We buy camera equipment by tender for public broadcasters and film schools.
They need a motorized pan and tilt camera head that one person can carry and set up.

1. Volume is 1,500 a year. It is a middle-priced tool.
2. It carries cameras of up to 6.8 kg, with their centre of mass up to 120 mm from the tilt axis. It tilts up to 3.6 kg through 90° each way from level, and heavier cameras through 45° each way.
3. It pans without end. Both axes reach at least 25° per second.
4. With the power off it holds 6.8 kg at any tilt, even at 90°. One press at the head stops every motor, even if the software has failed.
5. It repeats stored moves within 0.1°, and is quiet enough for sound to be recorded beside it.
6. Below, it takes a 3/8-16 UNC tripod screw, with at least 9 mm of thread. Above, it takes our video plates, 49.5 to 50 mm wide at the foot, with 55° flanks. They clamp without tools, and must not slide out when the clamp is opened by mistake. Our focus motor hangs on a 10 mm round stud.
7. It also drives our slider motor and focus motor (four wires, up to 2 A), fires the shutter (2.5 mm jack), feeds the camera 8 V (5.5 × 2.5 plug) and charges from our 24 V adaptor (5.5 × 2.1 plug). All four motions can be steered by hand at the head, or from a phone. Stored moves can be chosen at the head.
8. One charge gives four hours of slow moves under load.
9. With the camera platform level, it is at most 205 × 115 × 140 mm. It weighs at most 2.5 kg with its battery.
10. It works indoors and outdoors in dry weather, from 0 to 35 °C.
11. Our own workshops can replace the battery, the electronics and worn drive parts with hand tools.

# The design

## What the camera asks of each axis

- **Tilt, driven:** 3.6 kg at 90° needs 3.6 × 9.81 × 0.12 = 4.2 N m. 6.8 kg at 45° needs 6.8 × 9.81 × 0.12 × sin 45° = 5.7 N m.
- **Tilt, held:** 6.8 kg at 90° gives 8.0 N m. I size for 8.1.
- **Pan:** on level ground it lifts nothing. Its bearings, though, carry a camera that hangs well off the axis.

## One arm, and a camera beside the pan axis

| Layout | Result |
|---|---|
| Fork with two arms | Its platform bridges the whole body, over the top joystick and the display |
| Camera centred over the pan axis | The platform covers the top joystick and most of the display |
| One arm, platform back over the body | Chosen |

The arm stands outside the body's end, and its platform reaches back over the tilt bearings. A 50 mm plate is centred 56 mm from the pan axis. The tilt bearings are centred at 76 and 52.5 mm, so the camera's weight falls between them. The price is that the lens swings sideways as the head pans, which shows on near subjects.

The platform's underside passes 54 mm from the tilt axis. The body's farthest edge beneath it lies at 52.1 mm, which leaves 1.9 mm. A finger can be crushed there, so the controller backs off when the tilt load jumps. In slow moves a stepper's load is hard to sense: what frees the finger there has still to be worked out, and the squeeze must be measured at every speed.

## A drive that holds without current

| Drive | Result |
|---|---|
| Planetary gearmotor | A hanging camera can turn it backward, so a brake alone would have to hold it |
| Direct-drive motor | Needs current all the time to hold 8.1 N m |
| Stepper straight on a worm | 0.21 N m × 60 × 0.42 = 5.3 N m, under the 5.7 needed; worm and motor in line are at least 84 mm long, in a body 81 mm wide inside |
| Stepper, belt and worm | Chosen |

A 16 to 30 tooth belt and a 60-tooth wheel give 1.875 × 60 = 112.5. The worm's lead angle is atan(0.7/10) = 4.0°. It locks if friction exceeds tan 4.0° × cos 20° = 0.066. Greased steel on bronze gives about 0.08, so the margin is thin. Shaking can use it up and let the camera sink, so the tilt worm needs a spring-closed brake of at least 8.1 / 60 = 0.135 N m. Neither end of the worm has room for one, so it must grip the worm's pulley, and close whenever the drivers are cut.

**Tilt.** Half of the motor's 0.42 N m, times 112.5, at 40% efficiency, gives 9.45 N m at peak. I rate it at 6. At 8.1 N m the worm's thrust is 8.1 / 0.021 = 386 N, against 660 N for its bearing. Two 4 mm dowels join arm and shaft. Each carries 8.1 / 0.012 = 675 N, or 54 MPa in shear. The arm's neck sees about 17 MPa with the platform level.

**Pan.** A 0.18 N m motor gives 4 N m at peak, rated at 2.7. A tripod 5° out of level, with 6.8 kg tilted to 45°, asks 67 × 0.102 × sin 5° = 0.6 N m. With the camera held at 90°, its centre lies 132 mm from the pan axis. That is 8.8 N m on bearings 14 mm apart, or 630 N each. The smaller one stands about 0.9 kN at rest.

At 32° per second both motors turn at 600 rpm. Each full step moves an axis 360 / (200 × 112.5) = 0.016°.

Play would spoil repeated moves. Each worm therefore sits in a carrier that swings on a shoulder screw, and a ball plunger presses it into mesh with about 30 N. Under heavy load the carrier's tail backs out 0.1 mm and rests on the plunger's body. A pin in the tilt wheel meets a rib of the housing at 93° each way.

## Gripping the plate and the focus stud

One rail is part of the arm; the other side is a sliding jaw. A paddle turns a cam past its centre and pushes the jaw through disc springs, so plates of different width still get real force: about 395 N on 50 mm and 270 N on 49.5. At 90° the channel stands upright. Friction on two flanks then holds at least 2 × 270 × 0.15 = 81 N, against 67 N of camera. Two stop screws catch the plate if the paddle is opened. A push button slides one of them aside.

The paddle's pin sits in a cap held by two M2 screws. The cap pries on its lower edge, so each screw carries 395 × 8.4 / 3.4 / 2 = 490 N. These screws must not be replaced by soft ones.

The focus stud is locked in the same manner, by a lever, a small cam, disc springs and a brass pad.

## Battery, heat and wires

Four lithium cells give 14.4 V × 3.35 Ah = 48 Wh. Two in series would fall below the camera's 8 V. The motors get no current at rest, because the worms hold.

All electrics ride in the body, so no wire crosses the pan or tilt joint. The main board stands behind the rear cover and carries the five outside sockets. Keyed leads run from it to pack, motors and home sensors, and one loom runs to the control board under the roof. Two two-axis joysticks give the four motions, and a small display shows the stored moves. The aerial sits inside the plastic shell, away from the motors. Any press of the power button sets a latch that cuts all drivers, without the processor.

At rated torque I estimate 10 W of heat and an inside 22 K over the air. An aluminium wall stands between tilt motor and pack, and the rear cover has vents.

## What 1,500 a year pays for

This volume carries three plastic moulds, but not die-casting tools for the frame.

| Pieces | Material | Process and what it asks |
|---|---|---|
| Shell, rear and bottom covers | PC-ABS | Moulded; 2.3 mm walls, drafted sides |
| Deck, tilt housing, worm carriers, arm, shoulder cap | Aluminium 6061 | Milled, most from sawn extrusions; bores reached from few sides |
| Base, arm hub, stick caps, release button | Aluminium 6061 | Turned, then milled or drilled |
| Paddle; rod lever | Aluminium 7075; 6061 | Milled |
| Spindle, tilt shaft, spacers, caps, plunger, pad button | Stainless 303 | Turned |
| Jaw | Stainless 303 | Milled |
| Worms | Steel C45 | Turned, hardened, ground, polished |
| Worm wheels | Phosphor bronze | Turned, then hobbed to wrap the worm |
| Motor plates; retainers; cradle | 6061; stainless 304; 5052 | Laser-cut; the cradle is also folded |
| Power button; rod pad | Acetal; brass | Turned |
| Window | Acrylic | Laser-cut |
| Boards | FR4 | Etched and populated |
| Two coil springs | Spring steel | Coiled |

Motors, bearings, belts, pulleys, pack, joysticks, display, disc springs and screws are bought.

## Closing it, and opening it again

The deck gets the pan spindle, wheel and worm first. The tilt housing follows as a finished unit, then pan motor, cradle, tilt motor and pack. The shell is lowered on with its control board, then come main board, rear cover, bottom cover and base. The arm is bolted on next, and the shoulder cap with its paddle goes on last. In service the arm's two screws can be reached with the paddle open.

To change the pack, arm, rear cover, main board, base, bottom cover and shell must come off: 2 + 3 + 3 + 4 + 4 + 4 = 20 screws. I accept this for a closed, compact body.

The retainers alone hold the large bearings, since bonded ones would need a press. Each outer ring stands 0.05 mm out of its seat, so that its retainer bears on it, and with retainer and shaft out it taps free from behind. Rings are sold up to 0.12 mm narrow, and one under 7 − 0.05 = 6.95 mm would lie loose, so only those that measure 6.97 mm or more are fitted or sold as spares. Bores 0.02 mm over size would let the pan axis lean by 2 × 0.02 / 14 rad, or 0.16°; mine are 0.008 mm over, which leaves 0.07°. Rings may also be 0.011 mm (large) and 0.009 mm (small) under size, which brings it to (0.019 + 0.017) / 14 rad, or 0.15°. The bores' own tolerance, still to be set, comes on top. Repeated moves are allowed only 0.1°, so bores and rings must be matched more closely before release, and the moves then measured.

The display is held by a strip of tape and the aerial by its own adhesive, so both peel off. The 0.5 mm between home sensor and magnet has no room for a clip, so each sensor stays glued to its worm carrier, and the two are sold as one spare.

## Check against the brief

The model below has no tilt brake, no slip clutch and no finger protection for slow moves yet. All three have still to be worked out, and hold up its release.

| Need | Verdict |
|---|---|
| 1. Middle price | Not costed |
| 2. Payload and tilt | Torque not shown: 6 N m rated is only about 5% over the 5.7 needed, on an estimated efficiency and without the arm's own weight; to be measured at full speed and rated current |
| 3. Endless pan, 25°/s | Endless pan met with neither slider nor charger plugged in, but missed with either, as its lead winds round the head (will the buyer accept a limit on turns while one is plugged in?); 32°/s to be tested on an empty pack |
| 4. Holding and stop | Holding missed on a shaking slider, where the worm alone can creep: how a brake fits round its pulley has to be worked out; holding at rest and the stop are to be tested |
| 5. 0.1°, quiet | Not shown: the pan axis may lean by 0.15° or more, so its bearings need a closer fit; repeated moves, and noise with the brake's click, are then to be tested; there is no encoder |
| 6. Tripod, plate, stud | Thread met, 12 mm deep against 9; plate stops and grip, and the stud's fit and lock, to be tested |
| 7. Outside motors, sockets, steering | Provided; phone range to be tested |
| 8. Four hours | 48 / 10 = 4.8 h, without feeding the brake, a camera or the outside motors; four hours leave the brake 48 / 4 − 10 = 2 W; to be tested |
| 9. Size and mass | Met as drawn: 184 × 102 × 124 mm against 205 × 115 × 140, 104 wide with the rear stick pushed over; 2.2 kg against 2.5, with 0.3 kg left for brake and clutch, whose size and mass have to be worked out |
| 10. 0 to 35 °C, dry | Missed for long moves at full load: they slow when the cells reach 50 °C, at about 28 °C outside, or 24 °C with 2 W for the brake. At 35 °C the inside may rise only 15 K, so the heat must fall to 10 × 15 / 22 = 6.8 W on average. Slowing hardly cools a stepper that still lifts the same load: will the buyer accept rests there, for at least 1 − 6.8 / (10 + 2) = 43% of the time? The vents let in fine dust, so a filter has to be worked out together with the cooling. At 0 °C the grease's drag and the pack's capacity are to be tested |
| 11. Repair | Not shown for the large bearings: they leave their bores without a press only if the bores' tolerance keeps some of the drawn 32.008 − 32 = 0.008 mm. The pack takes 20 screws, display and aerial peel off, and a home sensor is changed with its worm carrier; as drawn, a spare worm wheel must come with its magnet and, for tilt, its stop pin |

A hard knock on the arm goes into the worm wheel's teeth. If they shear, the camera falls: the tilt wheel needs a clutch that slips above the 9.45 N m peak, still holds 8.1 N m as it slides, and spares the teeth, whose strength is to be tested. Stop pin and home magnet must then turn with the shaft.

design.py (build123d, millimetres) builds the pieces and their assembly, and ends with product, the parts list, where each made piece names the folder of its shop programs. Its other words: bodies: what moves as one, the first standing still; joins: how the copies of a body hold; joints: a tree, each at 0 in the pose drawn; holds_by: the pair that keeps a setting, or hand, or load; stops: copies that meet at the end of a range; couples: gears, screws, belts and cables; followers: pushed along until they touch; springs: their two ends; cables: drawn only; order: each copy with the way it comes from, and how far; show: about six seconds of the product at work; stands: false if it is held, hung or bolted down; mounted: what a wall, door or bench holds; carries: the load of its use; yearly: how many are made in a year; spec: the ratings, loads, sizes and flows of such a product; drives: what moves each axis; tools: tool points with their payload. Part 1 of 3:

FILE: design.py
"""Battery-powered pan and tilt camera head: a fixed base, a body on the pan axis, and an arm with a plate clamp on the tilt axis."""

import functools
import math

from build123d import *


# ---------------------------------------------------------------- axes
TILT_Z = 55  # pan stands on the origin; tilt runs along y and crosses it
TILT_RANGE, TILT_STOP = 90, 93  # the controller's limit, and the hard stop behind it

# ---------------------------------------------------------------- body skin
WALL = 2.3
DRAFT = 2
SEAM_Z = 29.5  # shell on bottom cover
END_SEAM_Y, END_SEAM_Z = -67, 33  # the seam steps up at the arm end
WAIST_Z = 79.5  # where the broad chamfer begins
TOP_Z = 96
FRONT_X = 39.5  # at the waist
TOP_X = 31.7
REAR_X = -46
END_Y, END_R = -84.3, 22  # at the waist
FAR_Y, FAR_R = 74, 19.5  # at the waist
FAR_TOP_Y, FAR_TOP_R = 70.5, 17.5
FAR_REAR_R = 8
REAR_SEAM_X, REAR_SEAM_LEAN = -36.5, 1  # shell on rear cover, at the level of the top face
BOTTOM_Z = 18
COVER_RIM = [(-36.5, -80.5, 0), (34.3, -80.5, 0), (41.25, -65.9, 0), (41.25, 75.75, 21.25), (REAR_X, 75.75, FAR_REAR_R), (REAR_X, -69.55, 0)]
COVER_FLOOR = [(-31, -72, 0), (31, -72, 0), (35, -66, 0), (35, 71, 16), (-41, 71, 4), (-41, -64, 0)]
COVER_LIP = (60, -83.4, 1.5)  # closes the end under the shell: width, y of its tip, thickness
COVER_RIBS = [(0, -50), (0, 46), (90, -16.5), (90, 31), (180, 35), (180, -63)]  # they locate the shell: the way each faces, and its place along the wall
NECK_R, NECK_Z = 40, 11.3
VENT, VENTS, VENT_PITCH, VENT_Y, VENT_ROWS = (12, 1.6), 12, 4, -19, (41, 70)  # slots in the rear cover, a low and a high row
SHAFT_HOLE_D = 25
FELT = (23.5, 32, 2.5)  # bore, outside, thickness

# display hump
SLOPE = 40
CREASE_X, CREASE_R = -11, 10
HUMP_FACE = [(-13, -8, 0), (19.6, 21, 12), (56.5, 21, 10), (69.6, 0, 0), (69.6, -8, 0)]  # y, up the slope, corner radius
HUMP_BACK_X = -38.5
HUMP_BACK = [(21, 80, 0), (27, 101.5, 8), (53, 109.6, 7), (66, 96, 0), (67, 80, 0)]  # y, z, corner radius
HUMP_REAR = [(27, 72, 0), (32, 93, 8), (52, 100, 7), (61, 90, 0), (62, 72, 0)]
WINDOW_AT = (38.3, 11.2)  # y, up the slope
WINDOW = (27, 16, 1)
APERTURE = (22.5, 12)
DISPLAY, DISPLAY_UP = (24.7, 16.6, 1.5), 9.5

# joysticks and power button
STICK_XY = (6.5, 33)
REAR_STICK_YZ = (33, 62)
STICK_RISE, STICK_RANGE = 6.5, 15  # pivot above its board
STICK_D, STICK_TOP = 4, 13.5
BOSS_R, BOSS_SINK, BOSS_H, BOSS_MOUTH_R = 16, 4.2, 7.5, 10.2  # a sphere sunk under the pivot and cut flat
CAP_D, CAP_H, CAP_RIM, CAP_NECK_D, CAP_NECK_TOP, CAP_DISH = 17, 16.3, 2.5, 7, 12, 0.5
CAP_FLUTES, FLUTE_D, FLUTE_DEPTH = 20, 2, 0.35
DOME_R, DOME_WALL, DOME_FOOT, DOME_ROOF_R = 10.8, 0.8, 1, 5
BUTTON_XY = (0.3, 55)
BUTTON_D, BUTTON_H, BUTTON_RING_D, BUTTON_RING_H = 6.8, 4.4, 11, 1.4
BUTTON_FLANGE, BUTTON_TRAVEL = (9, 0.8), 0.25
SWITCH_H = 3.1

# ---------------------------------------------------------------- base
BASE_R, BASE_H = 40.5, 10.5
BASE_FLOOR, BASE_ROOM_R, BASE_LIP = 3.5, 30, (35.5, 37, 13)  # dust lip: radii and top
SLOTS, SLOT_FIRST, SLOT_Z, SLOT_SIZE, SLOT_FLOOR_R = 6, -7, 5.3, (25.5, 3.2), 34.5
BASE_SCREW_R, BASE_PILOT_D = 15.5, 16

# ---------------------------------------------------------------- worm drive, the same for both axes
MODULE, TEETH, PRESSURE_ANGLE, BACKLASH = 0.7, 60, 20, 0.02  # the sprung worm leaves room for the grease alone
WORM_D, WORM_THREAD, WORM_SHANK_D, WORM_END_D = 10, 17, 8, 5
LEAD = math.pi * MODULE
LEAD_ANGLE = math.degrees(math.atan(MODULE / WORM_D))
WHEEL_R = MODULE * TEETH / 2
CENTRES = WHEEL_R + WORM_D / 2
WHEEL_FACE, WHEEL_RIM_R, WHEEL_BOSS, WHEEL_HUB = 6, 22.2, (19.9, 2), (23, 4)  # diameter and length on each side
EDGE_RELIEF = 0.15  # the gaps are so much deeper at both faces of the wheel, and let the grease in
HOME_RING = (24, 40, 1)  # half north, half south, so that the Hall latch always tells on which side home lies
STOP_PIN, STOP_PIN_R, STOP_PIN_SUNK, STOP_RIB = (4, 6), 16.5, 3.9, (2, 4)  # in the tilt wheel; the housing's rib that it meets: thickness, height
KEY, KEY_SEAT = (5, 10), 3
BIG, SMALL, WORM_BEARING = (20, 23.8, 32, 7), (17, 19.9, 26, 5), (5, 8.5, 16, 5)  # 6804, 6803, 725: bore, inner ring, outside, width
BEARING_FIT, RING_PROUD, WAVE = 0.008, 0.05, (21.4, 25.6, 0.3, 1.4)  # on the main bearings' bores, in which the small ones are free to slide; the large outer rings stand so far out of theirs, so that the retainers clamp them (none under 6.97 wide is fitted); the wave washer that preloads each pair with 40 N: bore, outside, sheet, height
SPACER_L, TILT_SPACER_L, SPACER_D, SHOULDER_D, LIP_D, SMALL_LIP_D = 8, 5.5, 22, 23.5, 29, 22.6
WHEEL_L = WHEEL_BOSS[1] + WHEEL_FACE + WHEEL_HUB[1]
PAN_STACK, TILT_STACK = (BIG[3] + spacer + SMALL[3] + WHEEL_L for spacer in (SPACER_L, TILT_SPACER_L))  # shoulder to cap
SHAFT_CAP_T, SHAFT_SHORT, SHAFT_THREAD = 2.5, 0.3, 10.3  # each shaft ends short of its stack, so that the cap clamps it
RETAINER, RETAINER_R, RETAINER_HOLES = (36, 2), 3.8, 28.4
CARRIER_DROP, CARRIER_BASE, CHEEK_R, CHEEK_IN, CHEEK_OUT, CHEEK_LIP_D = 10.5, 4.5, 9.5, 14.5, 20.5, 13
# Each carrier swings on the shoulder screw at its pulley's end. A ball plunger presses on the one at its tail, and holds the worm in mesh with about 30 N, through run-out and wear.
# Under a heavy load, which keeps the flanks together by itself, the tail backs out by BACK_OUT and rests on the plunger's body
CARRIER_HOLES, TAIL_HOLE_D, BACK_OUT = [(11.5, -3), (-11.5, -3)], 6, 0.1  # pivot and tail
STUD, PAN_STUD_L, TILT_STUD_L, STUD_PLAY, STUD_SEAT_D = dict(d=5, thread=(4, 4.5), head=(9, 1.5)), 10, 6, 0.03, 10  # shoulder screws
MESH_PLUNGER, MESH_BALL_D, MESH_BALL_OUT, MESH_PLUNGER_UP = (4, 9), 2.5, 0.67, 3  # the free ball stands out so far; its axis lies so far from the screw's head
HALL, HALL_Y = (4, 3, 1.5), -7.7
WORM_TAIL, WORM_NOSE, WORM_RELIEF, WORM_FLAT = -23.8, 33.3, (3.8, 1.5), 4.5
WORM_SET = 0.3  # the tail's shoulder stands back by this, so that its nut takes up the end play
BELT_PITCH, BELT_W, BELT_X = 2, 6, 25.5  # GT2
MOTOR_TEETH, WORM_TEETH, WORM_PULLEY_L = 16, 30, 9.5
PLATE_T, PILOT_D, TENSION = 6, 22, 0.8  # motor plates

# pan joint
PAN_SHOULDER_Z = 11
SPINDLE_FLANGE, SPINDLE_SPIGOT = (40, 5), 3.3
TRIPOD = (9.525, 1.5875, 12)  # 3/8-16 UNC tripod thread and its depth
DECK_Z, DECK_LOW, DECK_TOP, DECK_HUB_R = 21, 24, 31, 24
PAN_WHEEL_Z = PAN_SHOULDER_Z + PAN_STACK - WHEEL_HUB[1] - WHEEL_FACE / 2
PAN_SEAT_Z = PAN_WHEEL_Z - CARRIER_DROP
DECK_PAD_Z = PAN_SEAT_Z - PAN_STUD_L + STUD_PLAY
PAN_MOTOR = dict(side=35, length=34, pitch=26, corner=4, shaft=22, face=7, y=54.1, belt=52, screws=3)  # NEMA 14; the deck would hide a fourth screw from the key
DECK_REAR_X = -36  # the main board lies against this edge
DECK = [(-29, -71, 3), (26, -71, 3), (31, -66, 3), (31, 69, 11), (DECK_REAR_X, 69, 5), (DECK_REAR_X, -65, 3)]
DECK_WELL = [(-27.5, 10, 3.5), (40, 10), (40, 48), (14.5, 48, 3.5), (14.5, 75), (-27.5, 75)]  # room for the pan drive
DECK_SUMP = [(CHEEK_OUT, 10, 3.5), *DECK_WELL[1:], (-27.5, 36, 3.5), (CHEEK_OUT, 36, 2)]  # deeper for the pulley and the motor
DECK_PAD = [(DECK_HUB_R, 0), (DECK_HUB_R, 22, 8), (16, 33, 3), (-16, 33, 3), (-DECK_HUB_R, 22, 8), (-DECK_HUB_R, 0)]  # under the carrier
DECK_BOSS_R = 16
COVER_SCREWS = [(-26, -42), (25, -42), (-30.7, 53), (25.5, 54)]
POSTS, POST_L = [(-28.3, -65.5), (27, -9), (20, 64.9), (-30.7, 63.5)], 50
POST_BOSS = [(2, 0), (3.5, 0), (3.75, 25), (1.8, 25), (2, 6.5)]
PAN_PLATE, PAN_PLATE_SCREWS = (37.2, 70.5, 71), (47, 61)  # y from, y to, top

# tilt joint
TILT_SHOULDER_Y, TILT_HEAD = -79.5, 2
TILT_WHEEL_Y = TILT_SHOULDER_Y + BIG[3] + WHEEL_HUB[1] + WHEEL_FACE / 2
HOUSING_X, HOUSING_FLOOR, HOUSING_SHOULDER, HOUSING_TOP = 23, 39, 66.5, (18, 90)
HOUSING_GAP = (-71, TILT_WHEEL_Y + CARRIER_DROP)  # between its two walls
HOUSING_BACK = TILT_SHOULDER_Y + TILT_STACK + SHAFT_CAP_T
HOUSING_LEDGE, HOUSING_BEVEL = (-58, 70), 1.5  # the back wall is thicker round its bearing: y, top; the front wall's edge clears the carrier
HOUSING_STEP = (3, 4.5)  # clears the bottom cover's lip
HOUSING_PIT = (32, -71, -58.5, 2.2)  # the wheel dips into it: width, y from, y to, corner radius
HOUSING_SCREWS = [(x, y) for x in (-19.3, 19.3) for y in (-66, -55.5)]
HOUSING_DOWELS = [(-9, -50.5), (9, -50.5)]
TILT_MOTOR = dict(side=42.3, length=40, pitch=31, corner=4.5, shaft=24, face=8.5, y=-25.65, belt=65, screws=4)  # NEMA 17
TILT_PLATE_FOOT, TILT_PLATE_SCREWS = -23, (-42, -27.5)
ARM_BOLT_R = 6  # two M4 above and below, two dowels beside

# ---------------------------------------------------------------- battery and boards
PACK, PACK_AT = (69, 37.5, 9.3), (0.5, 17.15)  # length, side, corner radius, at its largest; its protection board lies in the groove between two cells
PACK_RELIEF, PACK_RELIEF_SIZE = 0.7, (30, 9, 36.3)  # the shell is thinner over the pack's end: length, height, x of its lower edge
SHELF_POSTS, SHELF_POST_L, SHELF_T, PACK_GAP = [(-31.3, 34.6), (26, -0.3)], 15, 1.5, 0.5
SHELF_TAB, TAPE = (15.1, 20.2, 14), (44, 18, PACK_GAP)  # tab: x from, x to, height
SHIELD, SHIELD_WING = (-20.5, 20.5, 38), (-31.5, 7)  # the wall between the pack and the tilt motor: x from, x to, height; its wing: x, lower edge
SHELF_Z = DECK_TOP + SHELF_POST_L
SHELF = [(-30, 1.5, 2), (22, 1.5), (22, -3.6, 1), (30, -3.6, 2), (30, 13, 2), (SHELF_TAB[1], 13, 1), (SHELF_TAB[1], 33.2), (-27.8, 33.2, 1), (-27.8, 38, 2), (-34.8, 38, 2), (-34.8, 29, 2), (-30, 24, 2)]
BOARD_T, MAIN_X = 1.6, DECK_REAR_X
MAIN_BOARD = [(-62, 22.5, 2), (60, 22.5, 2), (60, 86, 2), (34, 86, 2), (34, 77.5, 2), (-62, 77.5, 2)]  # y, z
MAIN_SCREWS = [(-50.5, 36), (-50.5, 62), (54, 66)]  # through the rear cover
BOARD_SCREWS, BOARD_THREAD = [(-54, 26), (21.5, 26), (46, 26)], 5.2  # into the deck's edge, two of them under the sockets
REAR_BOSS_D, REAR_BOSS_FLOOR = 9.4, 2.4
SOCKETS = {"charger": (15, 38.5), "camera": (28, 38.5), "slider": (41, 38.5), "focus": (54, 38.5), "shutter": (54, 51.5)}
SOCKET_D, SOCKET_H, SOCKET_DEEP, COLLAR = 8, 13, 12, (11.6, 4)  # for plugs of up to 12 long; a collar on the cover takes their side load
MAIN_PLUGS = {"tilt": (-22.55, 36), "pan": (44.5, 65), "battery": (47, 73.5), "loom": (47, 82), "pan home": (7, 35), "tilt home": (-58.5, 70)}
BATTERY_PINS = (3.96, 1.7)  # JST VH: pitch, hole
RADIO_AT, AERIAL, AERIAL_X = (-29.5, 64), (20, 7, 0.3), -5  # the aerial is stuck inside the shell's far chamfer, away from the motors
CONTROL_BOARD = [(-13, 24, 2), (26, 24, 2), (26, 59.5, 2), (-13, 59.5, 2)]
CONTROL_SCREWS = [(-9.5, 34), (22.5, 34), (-9.5, 54), (22.5, 54)]
CONTROL_PLUGS = {"loom": (12, 55.5), "display": (2, 44)}
CONTROL_Z = TOP_Z - STICK_RISE - BOARD_T
PLUGS = {"motor": (9.9, 4.5, 8), "battery": (15.8, 8.5, 16.5), "sensor": (7, 4.25, 7.3), "display": (8.25, 4.25, 7.3), "loom": (12, 4.25, 7.3)}  # JST PH, VH and GH, mated

# ---------------------------------------------------------------- arm and platform
ARM_R = 17.3  # half its width
ARM_FACE_Y, ARM_NECK_Y, HUB_OUT_Y, HUB_IN_Y = -107.5, -98, -98.7, -88.5
ARCH_Z, SHOULDER_SLOPE = 99.3, 33
CROWN_Y, CROWN_R, CROWN_KNEE_R, CROWN_SLOPE = -98.5, 6, 9, 26  # the shoulder's flat top is a wedge, and the rail's chamfer runs round it
RECESS_W, RECESS_Y = 26.4, -103
UNDER_Z, FLOOR_Z, RAIL_Z, RAIL_CHAMFER = 109, 116.5, 123, 3.6
NEAR_Y, NARROW_Y, WIDE_Y, NOTCH_Y = -87, -28.5, -11.8, -16.8
LEFT_X, RIGHT_X, SCALLOP_X = -33.5, 41.7, 2.5
ARM_SIDE = [(ARM_FACE_Y, 140), (ARM_FACE_Y, 70.5, 6), (HUB_OUT_Y, 63.5, 7), (HUB_OUT_Y, 30), (HUB_IN_Y, 30), (HUB_IN_Y, 70.5, 6), (ARM_NECK_Y, 79, 6), (ARM_NECK_Y, 98, 18), (NEAR_Y - 1.2, UNDER_Z, 2.5), (-83.5, UNDER_Z), (-83.5, 140)]
LIP_X, LIP_DROP = -41, 3
RAMP_X, RAMP_Y, RAMP_DROP = 28, (-70, -40.3), 3.6
# channel for a 501-style video plate, 50 wide at its foot
PLATE_W, DOVETAIL, RAIL_LAND, NEAR_RAIL_Y, FAR_RAIL_Y = 50, 55, 1, -81, -35
UNDERCUT = (RAIL_Z - RAIL_LAND - FLOOR_Z) / math.tan(math.radians(DOVETAIL))
STOP_XY = (-20.5, -43.8)
RELEASE_X, RELEASE_Z, RELEASE_SCREW_Y, RELEASE_TRAVEL = 23.3, 112.75, -72, 7.5
RELEASE_D, RELEASE_Y = 6, (-96, -62)  # 6.5 across would leave only 0.5 of the floor above it
RELEASE_SPRING = dict(wire=0.5, outer=5.5, coils=10, free=23, fitted=17)
JAW_X, JAW_TOP, JAW_LAND, JAW_TRAVEL = (-15, 30.5), 123.8, 0.6, 1.5
JAW_LEAD, JAW_LEAD_ANGLE = 5, 25  # at the end where the plate comes in
JAW_LUG, JAW_POCKET, JAW_NOTCH = (22, -76.6, 109.6), (25.6, -85.2, -73.8, 1.6), (9, -89)  # lug: width, front, underside
JAW_Z, JAW_PIN, JAW_PIN_X, JAW_PIN_Y = 113.1, (4, 24), (-7.5, 7.5), -92.8  # two guide pins keep the jaw from tipping
# The paddle's cam pushes the jaw through disc springs, which a nut holds at 185 N. A plate of 50 squeezes them by PLATE_NIP more, to 395 N, one of 49.5 to 270 N; they lie flat at 50.6.
# The plunger screws into that nut by its hexagon socket, which sets the shut jaw to a gauge and takes up wear
PLATE_NIP, DISC, DISC_PAIRS, STACK_L = 0.8, (8, 4.2, 0.4), 10, 9.4
PLUNGER_HEAD_D, PLUNGER_D, PLUNGER_SOCKET, PLUNGER_END = 8.1, 4, (2, 2.5), (2.3, 1.1, 7.3)  # socket: across flats, depth; end: relief's diameter and width, length
JAW_NUT, JAW_NUT_Y, JAW_NUT_ROOM = (3, 5.5, 4), -79, 1.8  # it lies in a slot of the lug, so far from the plunger's shoulder
JAW_SPRING = dict(wire=0.6, outer=4.4, coils=5, free=11, fitted=8)
SEAT_Y, SEAT_LOW, SEAT_HIGH, SEAT_R = -95, 103.5, 119, 2.2  # the shoulder cap's stepped seat
CAP_GAP, CAP_ARCH, CAP_RECESS_Y = 0.1, (101.2, 12.4), -104  # arch: centre height, radius
CAP_SLOTS, CAP_SCREWS = [(8.4, -106.2, 116.1), (8.4, -97.8, 117.5)], [(-7.9, 107), (7.9, 107)]  # for the cam and the plunger: width, front, roof
HINGE_Y, HINGE_Z, PADDLE_PIN, PIVOT_PLAY = -101.5, 112, (3, 24), 0.03
PADDLE_W, PADDLE_T, PADDLE_EDGE, PADDLE_Z, PADDLE_Y = 24.5, 3.5, 0.4, (42, 107.3), -107.8
PADDLE_RIB, LUG_W, CAM_R, CAM_THROW, PAST_CENTRE, PADDLE_OPEN = 4, 8, 3, 3.3, 5, 59
PADDLE_MAGNET, PADDLE_MAGNET_Z, PADDLE_MAGNET_SUNK = (8, 2), 73, 1.5  # a pair of them keeps the empty paddle shut with 4 N at its end
ROD_D, ROD_YZ, ROD_DEPTH_X = 10, (-22.5, 116), -23
LEVER_XY, LEVER_R, LEVER_THROW, LEVER_OPEN = (-15, -4.5), 5, 2, 50
LEVER_T, LEVER_KNEE, LEVER_TIP, LEVER_BEND, LEVER_STEP = 3, 24, 14.5, 20, 6.5
EAR_TOP, LEVER_STUD, LEVER_STUD_L, LEVER_STUD_SUNK = 113, dict(d=4, thread=(3, 4), head=(7, 1.3)), 5, 1.4  # the lever turns with a shoulder screw, in a reamed hole
# The lever's cam pushes a brass pad through disc springs. Shut on nothing they press with 105 N; a rod of 10 squeezes them by ROD_NIP more, to 420 N, one of 9.9 to 335 N
ROD_NIP, PAD_PAIRS, PAD_STACK_L = 0.35, 3, 2.9
PAD_Z, PAD_D, PAD_FLANGE_T, PAD_NOSE_D, PAD_BUTTON_T, PAD_SPIGOT = 117.3, 8.1, 0.8, 7, 1.4, (4, 2)

PITCH = {2: 0.4, 2.5: 0.45, 3: 0.5, 4: 0.7, 5: 0.8}
TIGHT, SLIP = -0.02, 0.02  # on the holes of dowels
CLEAR = {2: 2.4, 2.5: 2.9, 3: 3.4, 4: 4.5}
CAP_HEAD = {2: (3.8, 2, 1.5), 3: (5.5, 3, 2.5), 4: (7, 4, 3)}  # across, high, key
BUTTON_HEAD = {3: (5.7, 1.65, 2), 4: (7.6, 2.2, 2.5)}
SUNK_HEAD = {2.5: (5.6, 1.55, 1.5), 3: (6.72, 1.86, 2), 4: (8.96, 2.48, 2.5)}
UP = (Align.CENTER, Align.CENTER, Align.MIN)
DOWN = (Align.CENTER, Align.CENTER, Align.MAX)
X, Y, Z = Vector(1, 0, 0), Vector(0, 1, 0), Vector(0, 0, 1)
CUT, KEEP = Mode.SUBTRACT, Mode.INTERSECT


# ---------------------------------------------------------------- helpers
def tan(degrees):
    return math.tan(math.radians(degrees))


def polar(radius, degrees):
    return radius * math.cos(math.radians(degrees)), radius * math.sin(math.radians(degrees))


def facing(point, way, across=None):
    """A place at point whose z points along way."""
    return Location(Plane(origin=point, z_dir=way, x_dir=across))


def xz(y):
    """The plane of x and z at y; it faces -y."""
    return Plane.XZ.offset(-y)


def outline(corners, plane=Plane.XY):
    """A face through corners (u, v) or (u, v, corner radius)."""
    with BuildSketch(plane, mode=Mode.PRIVATE) as sketch:
        with BuildLine():
            Polyline([c[:2] for c in corners], close=True)
        make_face()
        for c in corners:
            if len(c) > 2 and c[2]:
                fillet(sketch.vertices().sort_by_distance((c[0], c[1], 0))[0], c[2])
    return sketch.sketch.face()


def inset(corners, depth):
    """An anticlockwise outline, drawn in by depth."""
    out = []
    for before, here, after in zip(corners[-1:] + corners, corners, corners[1:] + corners[:1]):
        a, b = (Z.cross(Vector(q[0] - p[0], q[1] - p[1]).normalized()) for p, q in ((before, here), (here, after)))
        shift = (a + b) * (depth / (1 + a.dot(b)))
        out.append((here[0] + shift.X, here[1] + shift.Y, here[2] and here[2] - depth))
    return out


def prism(corners, plane, start, end):
    """The outline, drawn on plane, from start to end along the plane's normal."""
    return Solid.extrude(outline(corners, plane.offset(start)), plane.z_dir * (end - start))


def slab(x0, x1, y0, y1, z0, z1):
    return Solid.make_box(x1 - x0, y1 - y0, z1 - z0, Plane(origin=(x0, y0, z0)))


def ruled(*faces):
    return Solid.make_loft([f.outer_wire() for f in faces], ruled=True)


def turned(corners):
    """The half section (radius, z), revolved about z."""
    return Solid.revolve(outline(corners, Plane.XZ), 360, Axis.Z)


def bore(d, depth):
    Cylinder(d / 2, depth, align=DOWN, mode=CUT)


def tapped(d, depth):
    """A blind thread, drilled three pitches deeper."""
    bore(d, depth)
    bore(d - PITCH[d], depth + 3 * PITCH[d])


def countersunk(d, depth, hole=None):
    bore(hole or CLEAR[d], depth)
    Cone(d / 2, SUNK_HEAD[d][0] / 2, SUNK_HEAD[d][1], align=DOWN, mode=CUT)


def counterbored(d, depth, sunk):
    bore(CLEAR[d], depth)
    bore(CAP_HEAD[d][0] + (0.3 if d == 2 else 0.5), sunk)


def seat(d, depth, lead=0.3):
    """A reamed or bored hole with its lead-in."""
    bore(d, depth)
    Cone(d / 2, d / 2 + lead, lead, align=DOWN, mode=CUT)


def dowel_hole(d, fit, depth):
    """Blind and reamed; a pressed dowel stops where the reamer did."""
    seat(d + fit, depth)
    bore(d - 0.2, depth + 0.7)


def square(pitch):
    return [(i * pitch / 2, j * pitch / 2) for i, j in ((1, 1), (-1, 1), (-1, -1), (1, -1))]


# ---------------------------------------------------------------- the skin, and the covers that are cut from it
DISPLAY_PLANE = Plane(origin=(CREASE_X, 0, TOP_Z), x_dir=Y, z_dir=Z.rotate(Axis.Y, SLOPE))
REAR_SEAM = Plane(origin=(REAR_SEAM_X, 0, TOP_Z), x_dir=Y, z_dir=X.rotate(Axis.Y, REAR_SEAM_LEAN))
TOP_STICK = Pos(*STICK_XY, TOP_Z)
REAR_STICK = facing((MAIN_X - BOARD_T - STICK_RISE, *REAR_STICK_YZ), -X, -Y)
FELT_Y = HUB_IN_Y + FELT[2]
OPEN_Z = SEAM_Z - 2  # the room inside runs past the rim


@functools.cache
def body_skin(depth, low):
    """The body from low upward, without its hump, depth under the outer surface."""
    top, waist = TOP_Z - depth, WAIST_Z - depth / 4
    front, rear, edge = FRONT_X - depth, REAR_X + depth, TOP_X - 0.6 * depth
    flare, bevel, beyond = (waist - low) * tan(DRAFT), top - waist, 2.2

    def side(x, drop):
        end = END_Y + depth + drop
        return outline([(0, low), (0, top - drop), (end + (bevel - drop) * tan(DRAFT), top - drop, END_R - depth - drop), (end - flare, low)], Plane.YZ.offset(x))

    def plan(z, x0, x1, y, r):
        return outline([(x0, 0), (x1, 0), (x1, y, r - depth), (x0, y, FAR_REAR_R - depth)], Plane.XY.offset(z))

    near = ruled(side(rear, bevel), side(-edge, 0), side(edge, 0), side(front + beyond, bevel * (1 + beyond / (front - edge))))
    near -= prism([(front + flare + tan(DRAFT), low - 1), (60, low - 1), (60, waist + 20), (front - 20 * tan(DRAFT), waist + 20)], Plane.XZ, -1, 100)
    far = ruled(plan(low, rear, front + flare, FAR_Y - depth + flare, FAR_R + flare), plan(waist, rear, front, FAR_Y - depth, FAR_R), plan(top, -edge, edge, FAR_TOP_Y - 0.8 * depth, FAR_TOP_R))
    return near + far


@functools.cache
def hump_skin(depth):
    def drawn_in(corners, near, up, far):
        shifts = [(near, 0), (near / 2, -up), (-far / 3, -up), (-far, -up / 4), (-far, 0)]
        return [(u + du * depth, v + dv * depth, r and r - depth) for (u, v, r), (du, dv) in zip(corners, shifts)]

    return ruled(
        outline(drawn_in(HUMP_FACE, 2.8, 0.7, 1), DISPLAY_PLANE.offset(-depth)),
        outline(drawn_in(HUMP_BACK, 1.3, 1, 1.1), Plane.YZ.offset(HUMP_BACK_X + 0.75 * depth)),
        outline(drawn_in(HUMP_REAR, 1, 0.4, 0.8), Plane.YZ.offset(REAR_X + depth)),
    )


@functools.cache
def skin(depth, low=SEAM_Z):
    whole = (body_skin(depth, low) + hump_skin(depth)).solid()
    crease = whole.edges().filter_by(Axis.Y).sort_by_distance((CREASE_X, WINDOW_AT[0], TOP_Z))[0]
    return whole if depth else whole.fillet(CREASE_R, [crease])


def under_seam():
    """All that lies under the seam between the upper covers and the bottom cover."""
    return prism([(-150, -30), (150, -30), (150, SEAM_Z), (END_SEAM_Y + 1, SEAM_Z), (END_SEAM_Y - 1, END_SEAM_Z), (-150, END_SEAM_Z)], Plane.YZ, -120, 120)


def behind_seam():
    return prism(square(400), REAR_SEAM, 0, -100)


def stick_boss(depth):
    """The boss round a joystick, about its pivot, depth under the outer surface."""
    ball = Solid.make_sphere(BOSS_R - depth, Plane(origin=(0, 0, -BOSS_SINK)))
    return ball & slab(-20, 20, -20, 20, -1 - depth, BOSS_H)


def stick_mouth():
    return Solid.make_cone(BOSS_MOUTH_R - 0.1, BOSS_MOUTH_R + 0.1, 5, Plane(origin=(0, 0, BOSS_H - 4)))


def button_hole():
    return Solid.make_cone(BUTTON_D / 2 + 0.25, BUTTON_D / 2 + 0.4, 4.5, Plane(origin=(*BUTTON_XY, TOP_Z - WALL - 0.1)))


def opening(size, depth):
    """A pocket in the display slope whose upper wall stands upright, so that it leaves the mould."""
    (y, up), (wide, high) = WINDOW_AT, size[:2]
    low, top = up - high / 2, up + high / 2
    section = [(low, -depth), (top, -depth), (top + (depth + 1) * tan(SLOPE + 1), 1), (low, 1)]
    return prism(section, Plane(DISPLAY_PLANE.origin, x_dir=DISPLAY_PLANE.y_dir, z_dir=Y), y - wide / 2, y + wide / 2)


def pack_relief():
    long, high, edge = PACK_RELIEF_SIZE
    with BuildPart() as relief:
        with BuildSketch(Plane.XY.offset(WAIST_Z - 2)), Locations((edge, PACK_AT[1])):
            Rectangle(10, long, align=(Align.MAX, Align.CENTER))
        extrude(amount=high, taper=DRAFT)
        add(body_skin(WALL - PACK_RELIEF, OPEN_Z), mode=KEEP)
    return relief.part


def make_shell():
    post_z, roof = DECK_TOP + POST_L, TOP_Z - WALL
    with BuildPart() as shell:
        add(skin(0))
        add(stick_boss(0).moved(TOP_STICK))
        add(turned([(0, -1), (BUTTON_RING_D / 2 + 0.2, -1), (BUTTON_RING_D / 2 - 0.1, BUTTON_RING_H, 1), (0, BUTTON_RING_H)]).moved(Pos(*BUTTON_XY, TOP_Z)))
        with Locations(facing((0, FELT_Y, TILT_Z), Y)):  # flat for the felt ring
            Cylinder(FELT[1] / 2 + 0.5, 2, align=UP)
        add(skin(WALL, OPEN_Z), mode=CUT)
        add(stick_boss(WALL).moved(TOP_STICK), mode=CUT)
        add(pack_relief(), mode=CUT)
        add(stick_mouth().moved(TOP_STICK), mode=CUT)
        add(opening((WINDOW[0] + 0.3, WINDOW[1] + 0.3), WINDOW[2]), mode=CUT)
        add(opening(APERTURE, WALL + 0.3), mode=CUT)
        for x, y in POSTS:  # hollow bosses for the brass inserts
            add(turned(POST_BOSS).moved(Pos(x, y, post_z)) & skin(WALL / 2, OPEN_Z))
        with Locations([facing((x, y, CONTROL_Z + BOARD_T), -Z) for x, y in CONTROL_SCREWS]):  # bosses for the control board
            Cone(2.45, 2.3, roof + 0.5 - CONTROL_Z - BOARD_T, align=DOWN)
            bore(1.75, 5.4)
        add(button_hole(), mode=CUT)
        with Locations(facing((0, FELT_Y, TILT_Z), -Y)):
            bore(SHAFT_HOLE_D, 6)
        add(under_seam(), mode=CUT)
        add(behind_seam(), mode=CUT)
    return shell.part


def make_rear_cover():
    reach = MAIN_X - BOARD_T - REAR_X
    with BuildPart() as cover:
        add(skin(0))
        add(stick_boss(0).moved(REAR_STICK))
        add(skin(WALL, OPEN_Z), mode=CUT)
        add(stick_boss(WALL).moved(REAR_STICK), mode=CUT)
        add(stick_mouth().moved(REAR_STICK), mode=CUT)
        add(under_seam(), mode=CUT)
        add(behind_seam(), mode=KEEP)
        with Locations([facing((REAR_X + 1, y, z), -X) for y, z in MAIN_SCREWS]):
            Cone(REAR_BOSS_D / 2 - 0.2, REAR_BOSS_D / 2, reach - 1, align=DOWN)
        with Locations([facing((REAR_X, y, z), -X) for y, z in MAIN_SCREWS]):
            Cone(3, 3.15, reach - REAR_BOSS_FLOOR, align=DOWN, mode=CUT)
            bore(CLEAR[3], reach)
        with Locations([facing((REAR_X - COLLAR[1], y, z), -X) for y, z in SOCKETS.values()]):
            Cone(COLLAR[0] / 2 + 0.1, COLLAR[0] / 2, COLLAR[1], align=DOWN)
            Cone(SOCKET_D / 2 + 0.15, SOCKET_D / 2 + 0.3, COLLAR[1] + WALL + 0.1, align=DOWN, mode=CUT)
        with BuildSketch(Plane.YZ.offset(REAR_X)):
            with Locations([(VENT_Y, z) for z in VENT_ROWS]), GridLocations(VENT_PITCH, 0, VENTS, 1):
                SlotOverall(*VENT, rotation=90)
        extrude(amount=WALL + 0.1, mode=CUT)
    return cover.part


@functools.cache
def tray(depth):
    """The bottom cover's outer body, depth under its surface."""
    rim = inset(COVER_RIM, 1.15 * depth)
    body = ruled(outline(inset(COVER_FLOOR, 0.6 * depth), Plane.XY.offset(BOTTOM_Z + depth)), outline(rim, Plane.XY.offset(SEAM_Z)), outline(inset(rim, -0.1), Plane.XY.offset(END_SEAM_Z + depth)))
    neck = Solid.make_cone(NECK_R - depth, NECK_R - depth + 0.3, SEAM_Z - 0.5 - NECK_Z + depth, Plane(origin=(0, 0, NECK_Z - depth)))
    return body + neck


def make_bottom_cover():
    wide, tip, thick = COVER_LIP
    with BuildPart() as cover:
        add(tray(0))
        add(under_seam(), mode=KEEP)
        add(tray(WALL), mode=CUT)
        add(slab(-wide / 2, wide / 2, tip, COVER_RIM[0][1] + 2.4, END_SEAM_Z, END_SEAM_Z + thick))
        for way, along in COVER_RIBS:
            wall = {0: COVER_RIM[3][0], 90: COVER_RIM[3][1], 180: -REAR_X}[way] - WALL - 0.3
            rib = [(wall - 3.2, SEAM_Z - 8.7), (wall - 0.4, SEAM_Z - 3), (wall, SEAM_Z), (wall - 0.1, SEAM_Z + 1.2), (wall - 0.6, SEAM_Z + 2), (wall - 2.9, SEAM_Z + 2)]
            add(prism(rib, xz(along), -0.7, 0.7).rotate(Axis.Z, way))
        with Locations([(x, y, DECK_Z) for x, y in COVER_SCREWS]):  # pads under the deck
            Cone(4.1, 3.9, 1.5, align=DOWN)
        with Locations([facing((x, y, BOTTOM_Z), -Z) for x, y in COVER_SCREWS]):
            countersunk(3, DECK_Z - BOTTOM_Z)
    return cover.part


def make_window():
    with BuildPart() as window:
        Box(*WINDOW, align=UP)
    return window.part


DOME_TOP = math.sqrt(DOME_R**2 - (CAP_NECK_D / 2) ** 2)
DOME_ROOF = math.sqrt((DOME_R - DOME_WALL) ** 2 - DOME_ROOF_R**2)
DOME_RIM = [math.sqrt(r**2 - DOME_FOOT**2) for r in (DOME_R - DOME_WALL, DOME_R)]
CAP_DISH_R = CAP_D / 2 - 1.8


def make_stick_cap():
    rim, hole = CAP_D / 2, STICK_D / 2 + 0.025
    with BuildPart() as cap:
        with BuildSketch(Plane.XZ):
            with BuildLine():
                Polyline((CAP_NECK_D / 2, DOME_TOP), (CAP_NECK_D / 2, CAP_NECK_TOP), (rim, CAP_H - CAP_RIM), (rim, CAP_H - 0.5), (rim - 0.5, CAP_H), (CAP_DISH_R, CAP_H), (CAP_DISH_R, CAP_H - CAP_DISH),
                         (0, CAP_H - CAP_DISH), (0, STICK_TOP), (hole, STICK_TOP), (hole, DOME_ROOF), (DOME_ROOF_R, DOME_ROOF))
                RadiusArc((DOME_ROOF_R, DOME_ROOF), (DOME_RIM[0], DOME_FOOT), DOME_R - DOME_WALL)
                Line((DOME_RIM[0], DOME_FOOT), (DOME_RIM[1], DOME_FOOT))
                RadiusArc((CAP_NECK_D / 2, DOME_TOP), (DOME_RIM[1], DOME_FOOT), DOME_R)
            make_face()
        revolve(axis=Axis.Z)
        with Locations((0, 0, CAP_H)), PolarLocations(rim + FLUTE_D / 2 - FLUTE_DEPTH, CAP_FLUTES):
            bore(FLUTE_D, CAP_RIM + 0.5)
    return cap.part


POWER_BUTTON = [(BUTTON_FLANGE[0] / 2, 0), (BUTTON_FLANGE[0] / 2, BUTTON_FLANGE[1]), (BUTTON_D / 2, BUTTON_FLANGE[1]), (BUTTON_D / 2, BUTTON_H - 0.5), (BUTTON_D / 2 - 0.5, BUTTON_H)]


def make_power_button():
    with BuildPart() as button:
        add(turned([(0, 0), *POWER_BUTTON, (0, BUTTON_H)]))
    return button.part


# ---------------------------------------------------------------- base and pan joint
BASE_OUTSIDE = [(BASE_R - 0.6, 0), (BASE_R, 0.6), (BASE_R, BASE_H - 0.3), (BASE_R - 0.3, BASE_H), (BASE_LIP[1], BASE_H), (BASE_LIP[1], BASE_LIP[2])]
BASE_INSIDE = [(BASE_LIP[0], BASE_LIP[2]), (BASE_LIP[0], BASE_H), (BASE_ROOM_R, BASE_H), (BASE_ROOM_R, BASE_FLOOR), (BASE_PILOT_D / 2 + 0.4, BASE_FLOOR), (BASE_PILOT_D / 2, BASE_FLOOR - 0.4), (BASE_PILOT_D / 2, 0)]
BASE_SCREWS = [polar(BASE_SCREW_R, 45 + 90 * k) for k in range(4)]


def make_base():
    with BuildPart() as base:
        add(turned(BASE_OUTSIDE + BASE_INSIDE))
        for k in range(SLOTS):  # slots for the mounting tool
            way = X.rotate(Axis.Z, SLOT_FIRST + 360 / SLOTS * k)
            with BuildSketch(Plane(origin=way * SLOT_FLOOR_R + Z * SLOT_Z, x_dir=Z.cross(way), z_dir=way)):
                SlotOverall(*SLOT_SIZE)
            extrude(amount=BASE_R - SLOT_FLOOR_R + 1, mode=CUT)
        with Locations([facing((x, y, 0), -Z) for x, y in BASE_SCREWS]):
            countersunk(4, BASE_FLOOR)
    return base.part


def shaft_steps(stack):
    """A main shaft from its shoulder on: two bearing seats, each with its lead-in."""
    end = stack - SHAFT_SHORT
    return [(SHOULDER_D / 2, 0), (BIG[0] / 2, 0), (BIG[0] / 2, BIG[3] - 0.6), (BIG[0] / 2 - 0.4, BIG[3] - 0.2), (SMALL[0] / 2, BIG[3] - 0.2), (SMALL[0] / 2, end - 0.4), (SMALL[0] / 2 - 0.4, end)]


PAN_END, TILT_END = PAN_STACK - SHAFT_SHORT, TILT_STACK - SHAFT_SHORT
PAN_KEY_Z, TILT_KEY_Z = PAN_STACK - WHEEL_L / 2 - 0.9, BIG[3] + WHEEL_L / 2
FLANGE_Z = BASE_FLOOR - PAN_SHOULDER_Z
SPINDLE_FOOT = [(BASE_PILOT_D / 2 - 0.5, FLANGE_Z - SPINDLE_SPIGOT), (BASE_PILOT_D / 2 - 0.02, FLANGE_Z - SPINDLE_SPIGOT + 0.5), (BASE_PILOT_D / 2 - 0.02, FLANGE_Z), (SPINDLE_FLANGE[0] / 2, FLANGE_Z),
                (SPINDLE_FLANGE[0] / 2, FLANGE_Z + SPINDLE_FLANGE[1]), (SHOULDER_D / 2, FLANGE_Z + SPINDLE_FLANGE[1])]
TRIPOD_CORE = (8, TRIPOD[2] + 5)


def key_seat(z):
    with BuildSketch(Plane(origin=(SMALL[0] / 2 - KEY_SEAT, 0, z), x_dir=Z, z_dir=X), mode=Mode.PRIVATE) as slot:
        SlotOverall(KEY[1], KEY[0])
    extrude(slot.sketch, amount=KEY[0], mode=CUT)


def make_pan_spindle():
    foot = SPINDLE_FOOT[0][1]
    with BuildPart() as spindle:
        add(turned([(0, foot), *SPINDLE_FOOT, *shaft_steps(PAN_STACK), (0, PAN_END)]))
        key_seat(PAN_KEY_Z)
        with Locations((0, 0, PAN_END)):
            tapped(4, SHAFT_THREAD)
        with Locations(facing((0, 0, foot), -Z)):  # 3/8-16 UNC tripod thread
            bore(TRIPOD[0], TRIPOD[2])
            bore(*TRIPOD_CORE)
        with Locations([facing((x, y, FLANGE_Z), -Z) for x, y in BASE_SCREWS]):
            bore(4, SPINDLE_FLANGE[1])
    return spindle.part


ARM_BOLTS, ARM_DOWELS = [(0, ARM_BOLT_R), (0, -ARM_BOLT_R)], [(ARM_BOLT_R, 0), (-ARM_BOLT_R, 0)]
ARM_BOLT_THREAD, ARM_DOWEL_DEPTH, ARM_DOWEL_SUNK, ARM_BOLT_SUNK = 8.2, 5.5, 4.5, 4.2
HUB_L = TILT_SHOULDER_Y - TILT_HEAD - HUB_IN_Y


def make_tilt_shaft():
    with BuildPart() as shaft:
        add(turned([(0, -TILT_HEAD), (SHOULDER_D / 2, -TILT_HEAD), *shaft_steps(TILT_STACK), (0, TILT_END)]))
        key_seat(TILT_KEY_Z)
        with Locations((0, 0, TILT_END)):
            tapped(4, SHAFT_THREAD)
        with Locations([facing((x, y, -TILT_HEAD), -Z) for x, y in ARM_BOLTS]):
            tapped(4, ARM_BOLT_THREAD)
        with Locations([facing((x, y, -TILT_HEAD), -Z) for x, y in ARM_DOWELS]):
            dowel_hole(4, SLIP, ARM_DOWEL_DEPTH)
    return shaft.part


ARM_HUB = [(SHOULDER_D / 2 - 0.4, 0), (SHOULDER_D / 2, 0.4), (SHOULDER_D / 2, HUB_L - 0.4), (SHOULDER_D / 2 - 0.4, HUB_L)]


def make_arm_hub():
    with BuildPart() as hub:  # reaches through the shell from the arm to the shaft
        add(turned([(0, 0), *ARM_HUB, (0, HUB_L)]))
        with Locations([(x, y, HUB_L) for x, y in ARM_BOLTS]):
            bore(CLEAR[4], HUB_L)
        with Locations([(x, y, HUB_L) for x, y in ARM_DOWELS]):
            seat(4 + SLIP, HUB_L)
    return hub.part


SPACER_BORE = SMALL[0] + 0.1
SPACER = [(SPACER_D / 2, 0), (SPACER_D / 2, SPACER_L - 4), (SMALL[1] / 2, SPACER_L - 3), (SMALL[1] / 2, SPACER_L)]


def make_bearing_spacer():
    with BuildPart() as spacer:
        add(turned([(SPACER_BORE / 2, 0), *SPACER, (SPACER_BORE / 2, SPACER_L)]))
    return spacer.part


def make_tilt_spacer():
    return ring(SPACER_BORE, SMALL[1], TILT_SPACER_L)


def make_shaft_cap():
    with BuildPart() as cap:  # clamps the inner rings, the spacer and the wheel against the shaft's shoulder
        Cylinder(SMALL[1] / 2, SHAFT_CAP_T, align=UP)
        with Locations((0, 0, SHAFT_CAP_T)):
            countersunk(4, SHAFT_CAP_T)
    return cap.part


def make_bearing_retainer():
    with BuildPart() as retainer:
        with BuildSketch():
            RectangleRounded(RETAINER[0], RETAINER[0], RETAINER_R)
            Circle(LIP_D / 2, mode=CUT)
        extrude(amount=RETAINER[1])
        with Locations([(x, y, RETAINER[1]) for x, y in square(RETAINER_HOLES)]):
            countersunk(2.5, RETAINER[1])
    return retainer.part


RETAINER_THREAD, LIP_L, SMALL_SEAT_L = 5.5, 1.5, SMALL[3] + WAVE[3]


def bearing_bores(length, lip):
    """From the large bearing's face: its seat, a lip, the way through for the spacer, and the retainer's threads."""
    seat(BIG[2] + BEARING_FIT, BIG[3])
    bore(LIP_D, BIG[3] + lip)
    bore(SMALL_LIP_D, length)
    with Locations(square(RETAINER_HOLES)):
        tapped(2.5, RETAINER_THREAD)


WHEEL_ENDS = (-WHEEL_FACE / 2 - WHEEL_BOSS[1], WHEEL_FACE / 2 + WHEEL_HUB[1])
KEYWAY_TO, RING_PILOT_D = SMALL[0] / 2 + 2.3, HOME_RING[0] - 0.1
THROAT_R, HOB_R = WORM_D / 2 - MODULE, WORM_D / 2 + 1.25 * MODULE  # about the worm's axis: the wheel's tips and roots
THROAT_Z = math.sqrt(THROAT_R**2 - (CENTRES - WHEEL_RIM_R) ** 2)


def relief(z):
    return EDGE_RELIEF * (2 * z / WHEEL_FACE) ** 4


def flank_point(z, side, radius):
    """The point that the worm's flank leaves on the wheel at this radius and z, as the two roll on each other; the worm lies on +y."""
    def generated(y):
        r = math.hypot(CENTRES - y, z)
        x = side * (LEAD / 4 + BACKLASH / 2 - (r - WORM_D / 2 - relief(z)) * tan(PRESSURE_ANGLE)) - MODULE / 2 * math.atan2(z, CENTRES - y)
        slope = side * tan(PRESSURE_ANGLE) * (CENTRES - y) / r - MODULE / 2 * z / r**2
        contact = (WHEEL_R - y) / slope
        return Vector(contact, y, z).rotate(Axis.Z, math.degrees((contact - x) / WHEEL_R))

    low, high = WHEEL_R - 2 * MODULE, WHEEL_R + 2 * MODULE
    while high - low > 1e-6:
        point = generated(middle := (low + high) / 2)
        low, high = (middle, high) if math.hypot(point.X, point.Y) < radius else (low, middle)
    return point


def tooth_gap():
    """One gap of the throated wheel, on +y, lofted through its sections across the face."""
    sections = []
    for k in range(-2, 3):
        z = k * (WHEEL_FACE + 0.2) / 4
        root = CENTRES - math.sqrt(HOB_R**2 - z**2) - relief(z)
        top = (root + WHEEL_RIM_R) / 2 + 1
        left, right = ([flank_point(z, side, r) for r in (root, (root + top) / 2, top)] for side in (-1, 1))
        sections.append(Wire([Edge.make_three_point_arc(*left), Edge.make_line(left[2], right[2]), Edge.make_three_point_arc(*right[::-1]), Edge.make_line(right[0], left[0])]))
    return Solid.make_loft(sections)


def make_worm_wheel():
    gap = tooth_gap()
    with BuildPart() as wheel:  # throated: the teeth wrap the worm, and bear along a line
        Cylinder(WHEEL_RIM_R, WHEEL_FACE)
        Torus(CENTRES, THROAT_R, mode=CUT)
        with Locations((0, 0, -WHEEL_FACE / 2)):
            Cylinder(WHEEL_BOSS[0] / 2, WHEEL_BOSS[1], align=DOWN)
            Cylinder(RING_PILOT_D / 2, HOME_RING[2], align=DOWN)
        with Locations((0, 0, WHEEL_FACE / 2)):
            Cylinder(WHEEL_HUB[0] / 2, WHEEL_HUB[1], align=UP)
        with Locations((0, 0, WHEEL_ENDS[1])):
            seat(SMALL[0], WHEEL_L)
        add(slab(0, KEYWAY_TO, -KEY[0] / 2, KEY[0] / 2, *WHEEL_ENDS), mode=CUT)
        with Locations((0, -STOP_PIN_R, WHEEL_FACE / 2)):  # the tilt wheel has its stop pin here
            seat(STOP_PIN[0] + TIGHT, STOP_PIN_SUNK)
        with PolarLocations(0, TEETH):
            add(gap, mode=CUT)
    return wheel.part


WORM_SHOULDER = CHEEK_OUT - WORM_BEARING[3]
WORM_NUT_Z = CHEEK_OUT + WORM_PULLEY_L
WORM_TIP, WORM_ROOT = WORM_D / 2 + MODULE, WORM_D / 2 - 1.25 * MODULE
GROOVE_FLOOR = LEAD / 2 - 2.5 * MODULE * tan(PRESSURE_ANGLE)


def worm_end(shoulder, nut, end):
    """Half of the worm's blank from the middle outward: thread, shank, journal, relief and M5 end."""
    r, (neck, wide) = WORM_END_D / 2, WORM_RELIEF
    return [(WORM_TIP, WORM_THREAD / 2), (WORM_SHANK_D / 2, WORM_THREAD / 2), (WORM_SHANK_D / 2, shoulder), (r, shoulder), (r, nut - wide), (neck / 2, nut - wide), (neck / 2, nut), (r, nut), (r, end - 0.5), (r - 0.5, end)]


def make_worm():
    start = -LEAD / 4 - 5 * LEAD
    mouth = GROOVE_FLOOR / 2 + (WORM_TIP + 0.2 - WORM_ROOT) * tan(PRESSURE_ANGLE)
    section = outline([(WORM_ROOT, start - GROOVE_FLOOR / 2), (WORM_TIP + 0.2, start - mouth), (WORM_TIP + 0.2, start + mouth), (WORM_ROOT, start + GROOVE_FLOOR / 2)], Plane.XZ)
    groove = Solid.sweep(section, Wire([Edge.make_helix(LEAD, LEAD, WORM_D / 2, center=(0, 0, start))]), is_frenet=True)
    with BuildPart() as worm:  # single start, right-handed
        tail = [(r, -z) for r, z in worm_end(WORM_SHOULDER - WORM_SET, CHEEK_OUT, -WORM_TAIL)]
        add(turned([(0, WORM_TAIL), *tail[::-1], *worm_end(WORM_SHOULDER, WORM_NUT_Z, WORM_NOSE), (0, WORM_NOSE)]))
        for k in range(10):
            add(groove.moved(Pos(0, 0, k * LEAD)), mode=CUT)
        add(slab(-3, 3, WORM_FLAT - WORM_END_D / 2, 3, CHEEK_OUT + 0.5, WORM_NOSE), mode=CUT)  # flat for the pulley
    return worm.part


CHEEK_SECTION = [(-CHEEK_R, -CARRIER_DROP), (CHEEK_R, -CARRIER_DROP), (CHEEK_R, CHEEK_R, CHEEK_R - 0.5), (-CHEEK_R, CHEEK_R, CHEEK_R - 0.5)]
CHEEK_BEVEL = 1.3  # clears the wheel's rim
CHEEK_GAP = [(CHEEK_IN + CHEEK_BEVEL, -CHEEK_R), (CHEEK_IN, CHEEK_BEVEL - CHEEK_R), (CHEEK_IN, CHEEK_R), (-CHEEK_IN, CHEEK_R), (-CHEEK_IN, CHEEK_BEVEL - CHEEK_R), (-CHEEK_IN - CHEEK_BEVEL, -CHEEK_R)]


def make_worm_carrier():
    with BuildPart() as carrier:  # about the worm's axis; the wheel lies toward -y
        add(prism(CHEEK_SECTION, Plane.YZ, -CHEEK_OUT, CHEEK_OUT))
        add(prism(CHEEK_GAP, Plane.XY, CARRIER_BASE - CARRIER_DROP, CHEEK_R), mode=CUT)
        with Locations(facing((CHEEK_OUT, 0, 0), X), facing((-CHEEK_OUT, 0, 0), -X)):
            seat(WORM_BEARING[2], WORM_BEARING[3])
            bore(CHEEK_LIP_D, CHEEK_OUT)
        with Locations([(x, y, CARRIER_BASE - CARRIER_DROP) for x, y in CARRIER_HOLES]):
            bore(4, CARRIER_BASE)
    return carrier.part


DECK_SUNK, DECK_DOWEL = 4.5, (4, 10)
PAN_STUDS = [(x, CENTRES + y) for x, y in CARRIER_HOLES]
TILT_STUDS = [(x, TILT_Z + CENTRES + y) for x, y in CARRIER_HOLES]
STUD_HOLES = (STUD["d"] + SLIP, TAIL_HOLE_D)

PAN_PLUNGER = (PAN_STUDS[1][0], DECK_PAD[2][1], PAN_SEAT_Z - PAN_STUD_L + MESH_PLUNGER_UP)  # where each plunger's thread begins
TILT_PLUNGER = (TILT_STUDS[1][0], HOUSING_GAP[1] + TILT_STUD_L - MESH_PLUNGER_UP, HOUSING_TOP[1])
PAN_PLATE_HOLES = [(PAN_MOTOR["face"] + PLATE_T / 2, y) for y in PAN_PLATE_SCREWS]
TILT_PLATE_HOLES = [(TILT_MOTOR["face"] + PLATE_T / 2, y) for y in TILT_PLATE_SCREWS]


def make_deck():
    high = DECK_TOP - DECK_Z
    below = lambda points: [facing((x, y, DECK_Z), -Z) for x, y in points]
    with BuildPart() as deck:
        add(prism(DECK, Plane.XY, DECK_Z, DECK_TOP))
        with BuildSketch(Plane.XY.offset(PAN_SEAT_Z)) as well:
            add(outline(DECK_WELL))
            Circle(DECK_BOSS_R, mode=CUT)
            fillet(well.vertices().filter_by(lambda v: abs(math.hypot(v.X, v.Y) - DECK_BOSS_R) < 0.01), 3.5)
        extrude(amount=high, mode=CUT)
        add(prism(DECK_SUMP, Plane.XY, DECK_LOW, PAN_SEAT_Z), mode=CUT)
        with Locations((0, 0, PAN_SHOULDER_Z + RING_PROUD)):
            Cylinder(DECK_HUB_R, DECK_Z - PAN_SHOULDER_Z - RING_PROUD, align=UP)
        add(prism(DECK_PAD, Plane.XY, DECK_PAD_Z, DECK_Z))
        with Locations(facing((0, 0, PAN_SHOULDER_Z), -Z)):
            bearing_bores(DECK_TOP - PAN_SHOULDER_Z, LIP_L)
        with Locations((0, 0, DECK_TOP)):
            seat(SMALL[2] + BEARING_FIT, SMALL_SEAT_L)
        for (x, y), d in zip(PAN_STUDS, STUD_HOLES):  # the worm carrier's pivot and tail
            with Locations(facing((x, y, PAN_SHOULDER_Z), -Z)):
                bore(STUD_SEAT_D, DECK_PAD_Z - PAN_SHOULDER_Z)
            with Locations(facing((x, y, DECK_PAD_Z), -Z)):
                seat(d, PAN_STUD_L)
        with Locations(facing(PAN_PLUNGER, Y)):
            bore(MESH_PLUNGER[0], PAN_PLUNGER[1] - PAN_STUDS[1][1])
        with Locations([facing((DECK_REAR_X, y, z), -X) for y, z in BOARD_SCREWS]):
            tapped(3, BOARD_THREAD)
        with Locations(below(HOUSING_SCREWS)):
            counterbored(4, high, DECK_SUNK)
        with Locations(below(POSTS + TILT_PLATE_HOLES)):
            countersunk(3, high)
        with Locations(below(PAN_PLATE_HOLES)):
            countersunk(3, DECK_LOW - DECK_Z)
        with Locations(below(COVER_SCREWS + SHELF_POSTS)):
            bore(3, high)
        with Locations([(x, y, DECK_TOP) for x, y in HOUSING_DOWELS]):
            dowel_hole(DECK_DOWEL[0], TIGHT, DECK_DOWEL[1] / 2)
    return deck.part


STUD_THREAD, HOUSING_THREAD, HOUSING_DOWEL_DEPTH = 7, 9.5, 5.5
STOP_RIB_Z = TILT_Z + polar(STOP_PIN_R, TILT_STOP - 90)[1] + STOP_PIN[0] / 2
TILT_STUD_SUNK = HOUSING_BACK - HOUSING_GAP[1] - TILT_STUD_L + STUD_PLAY
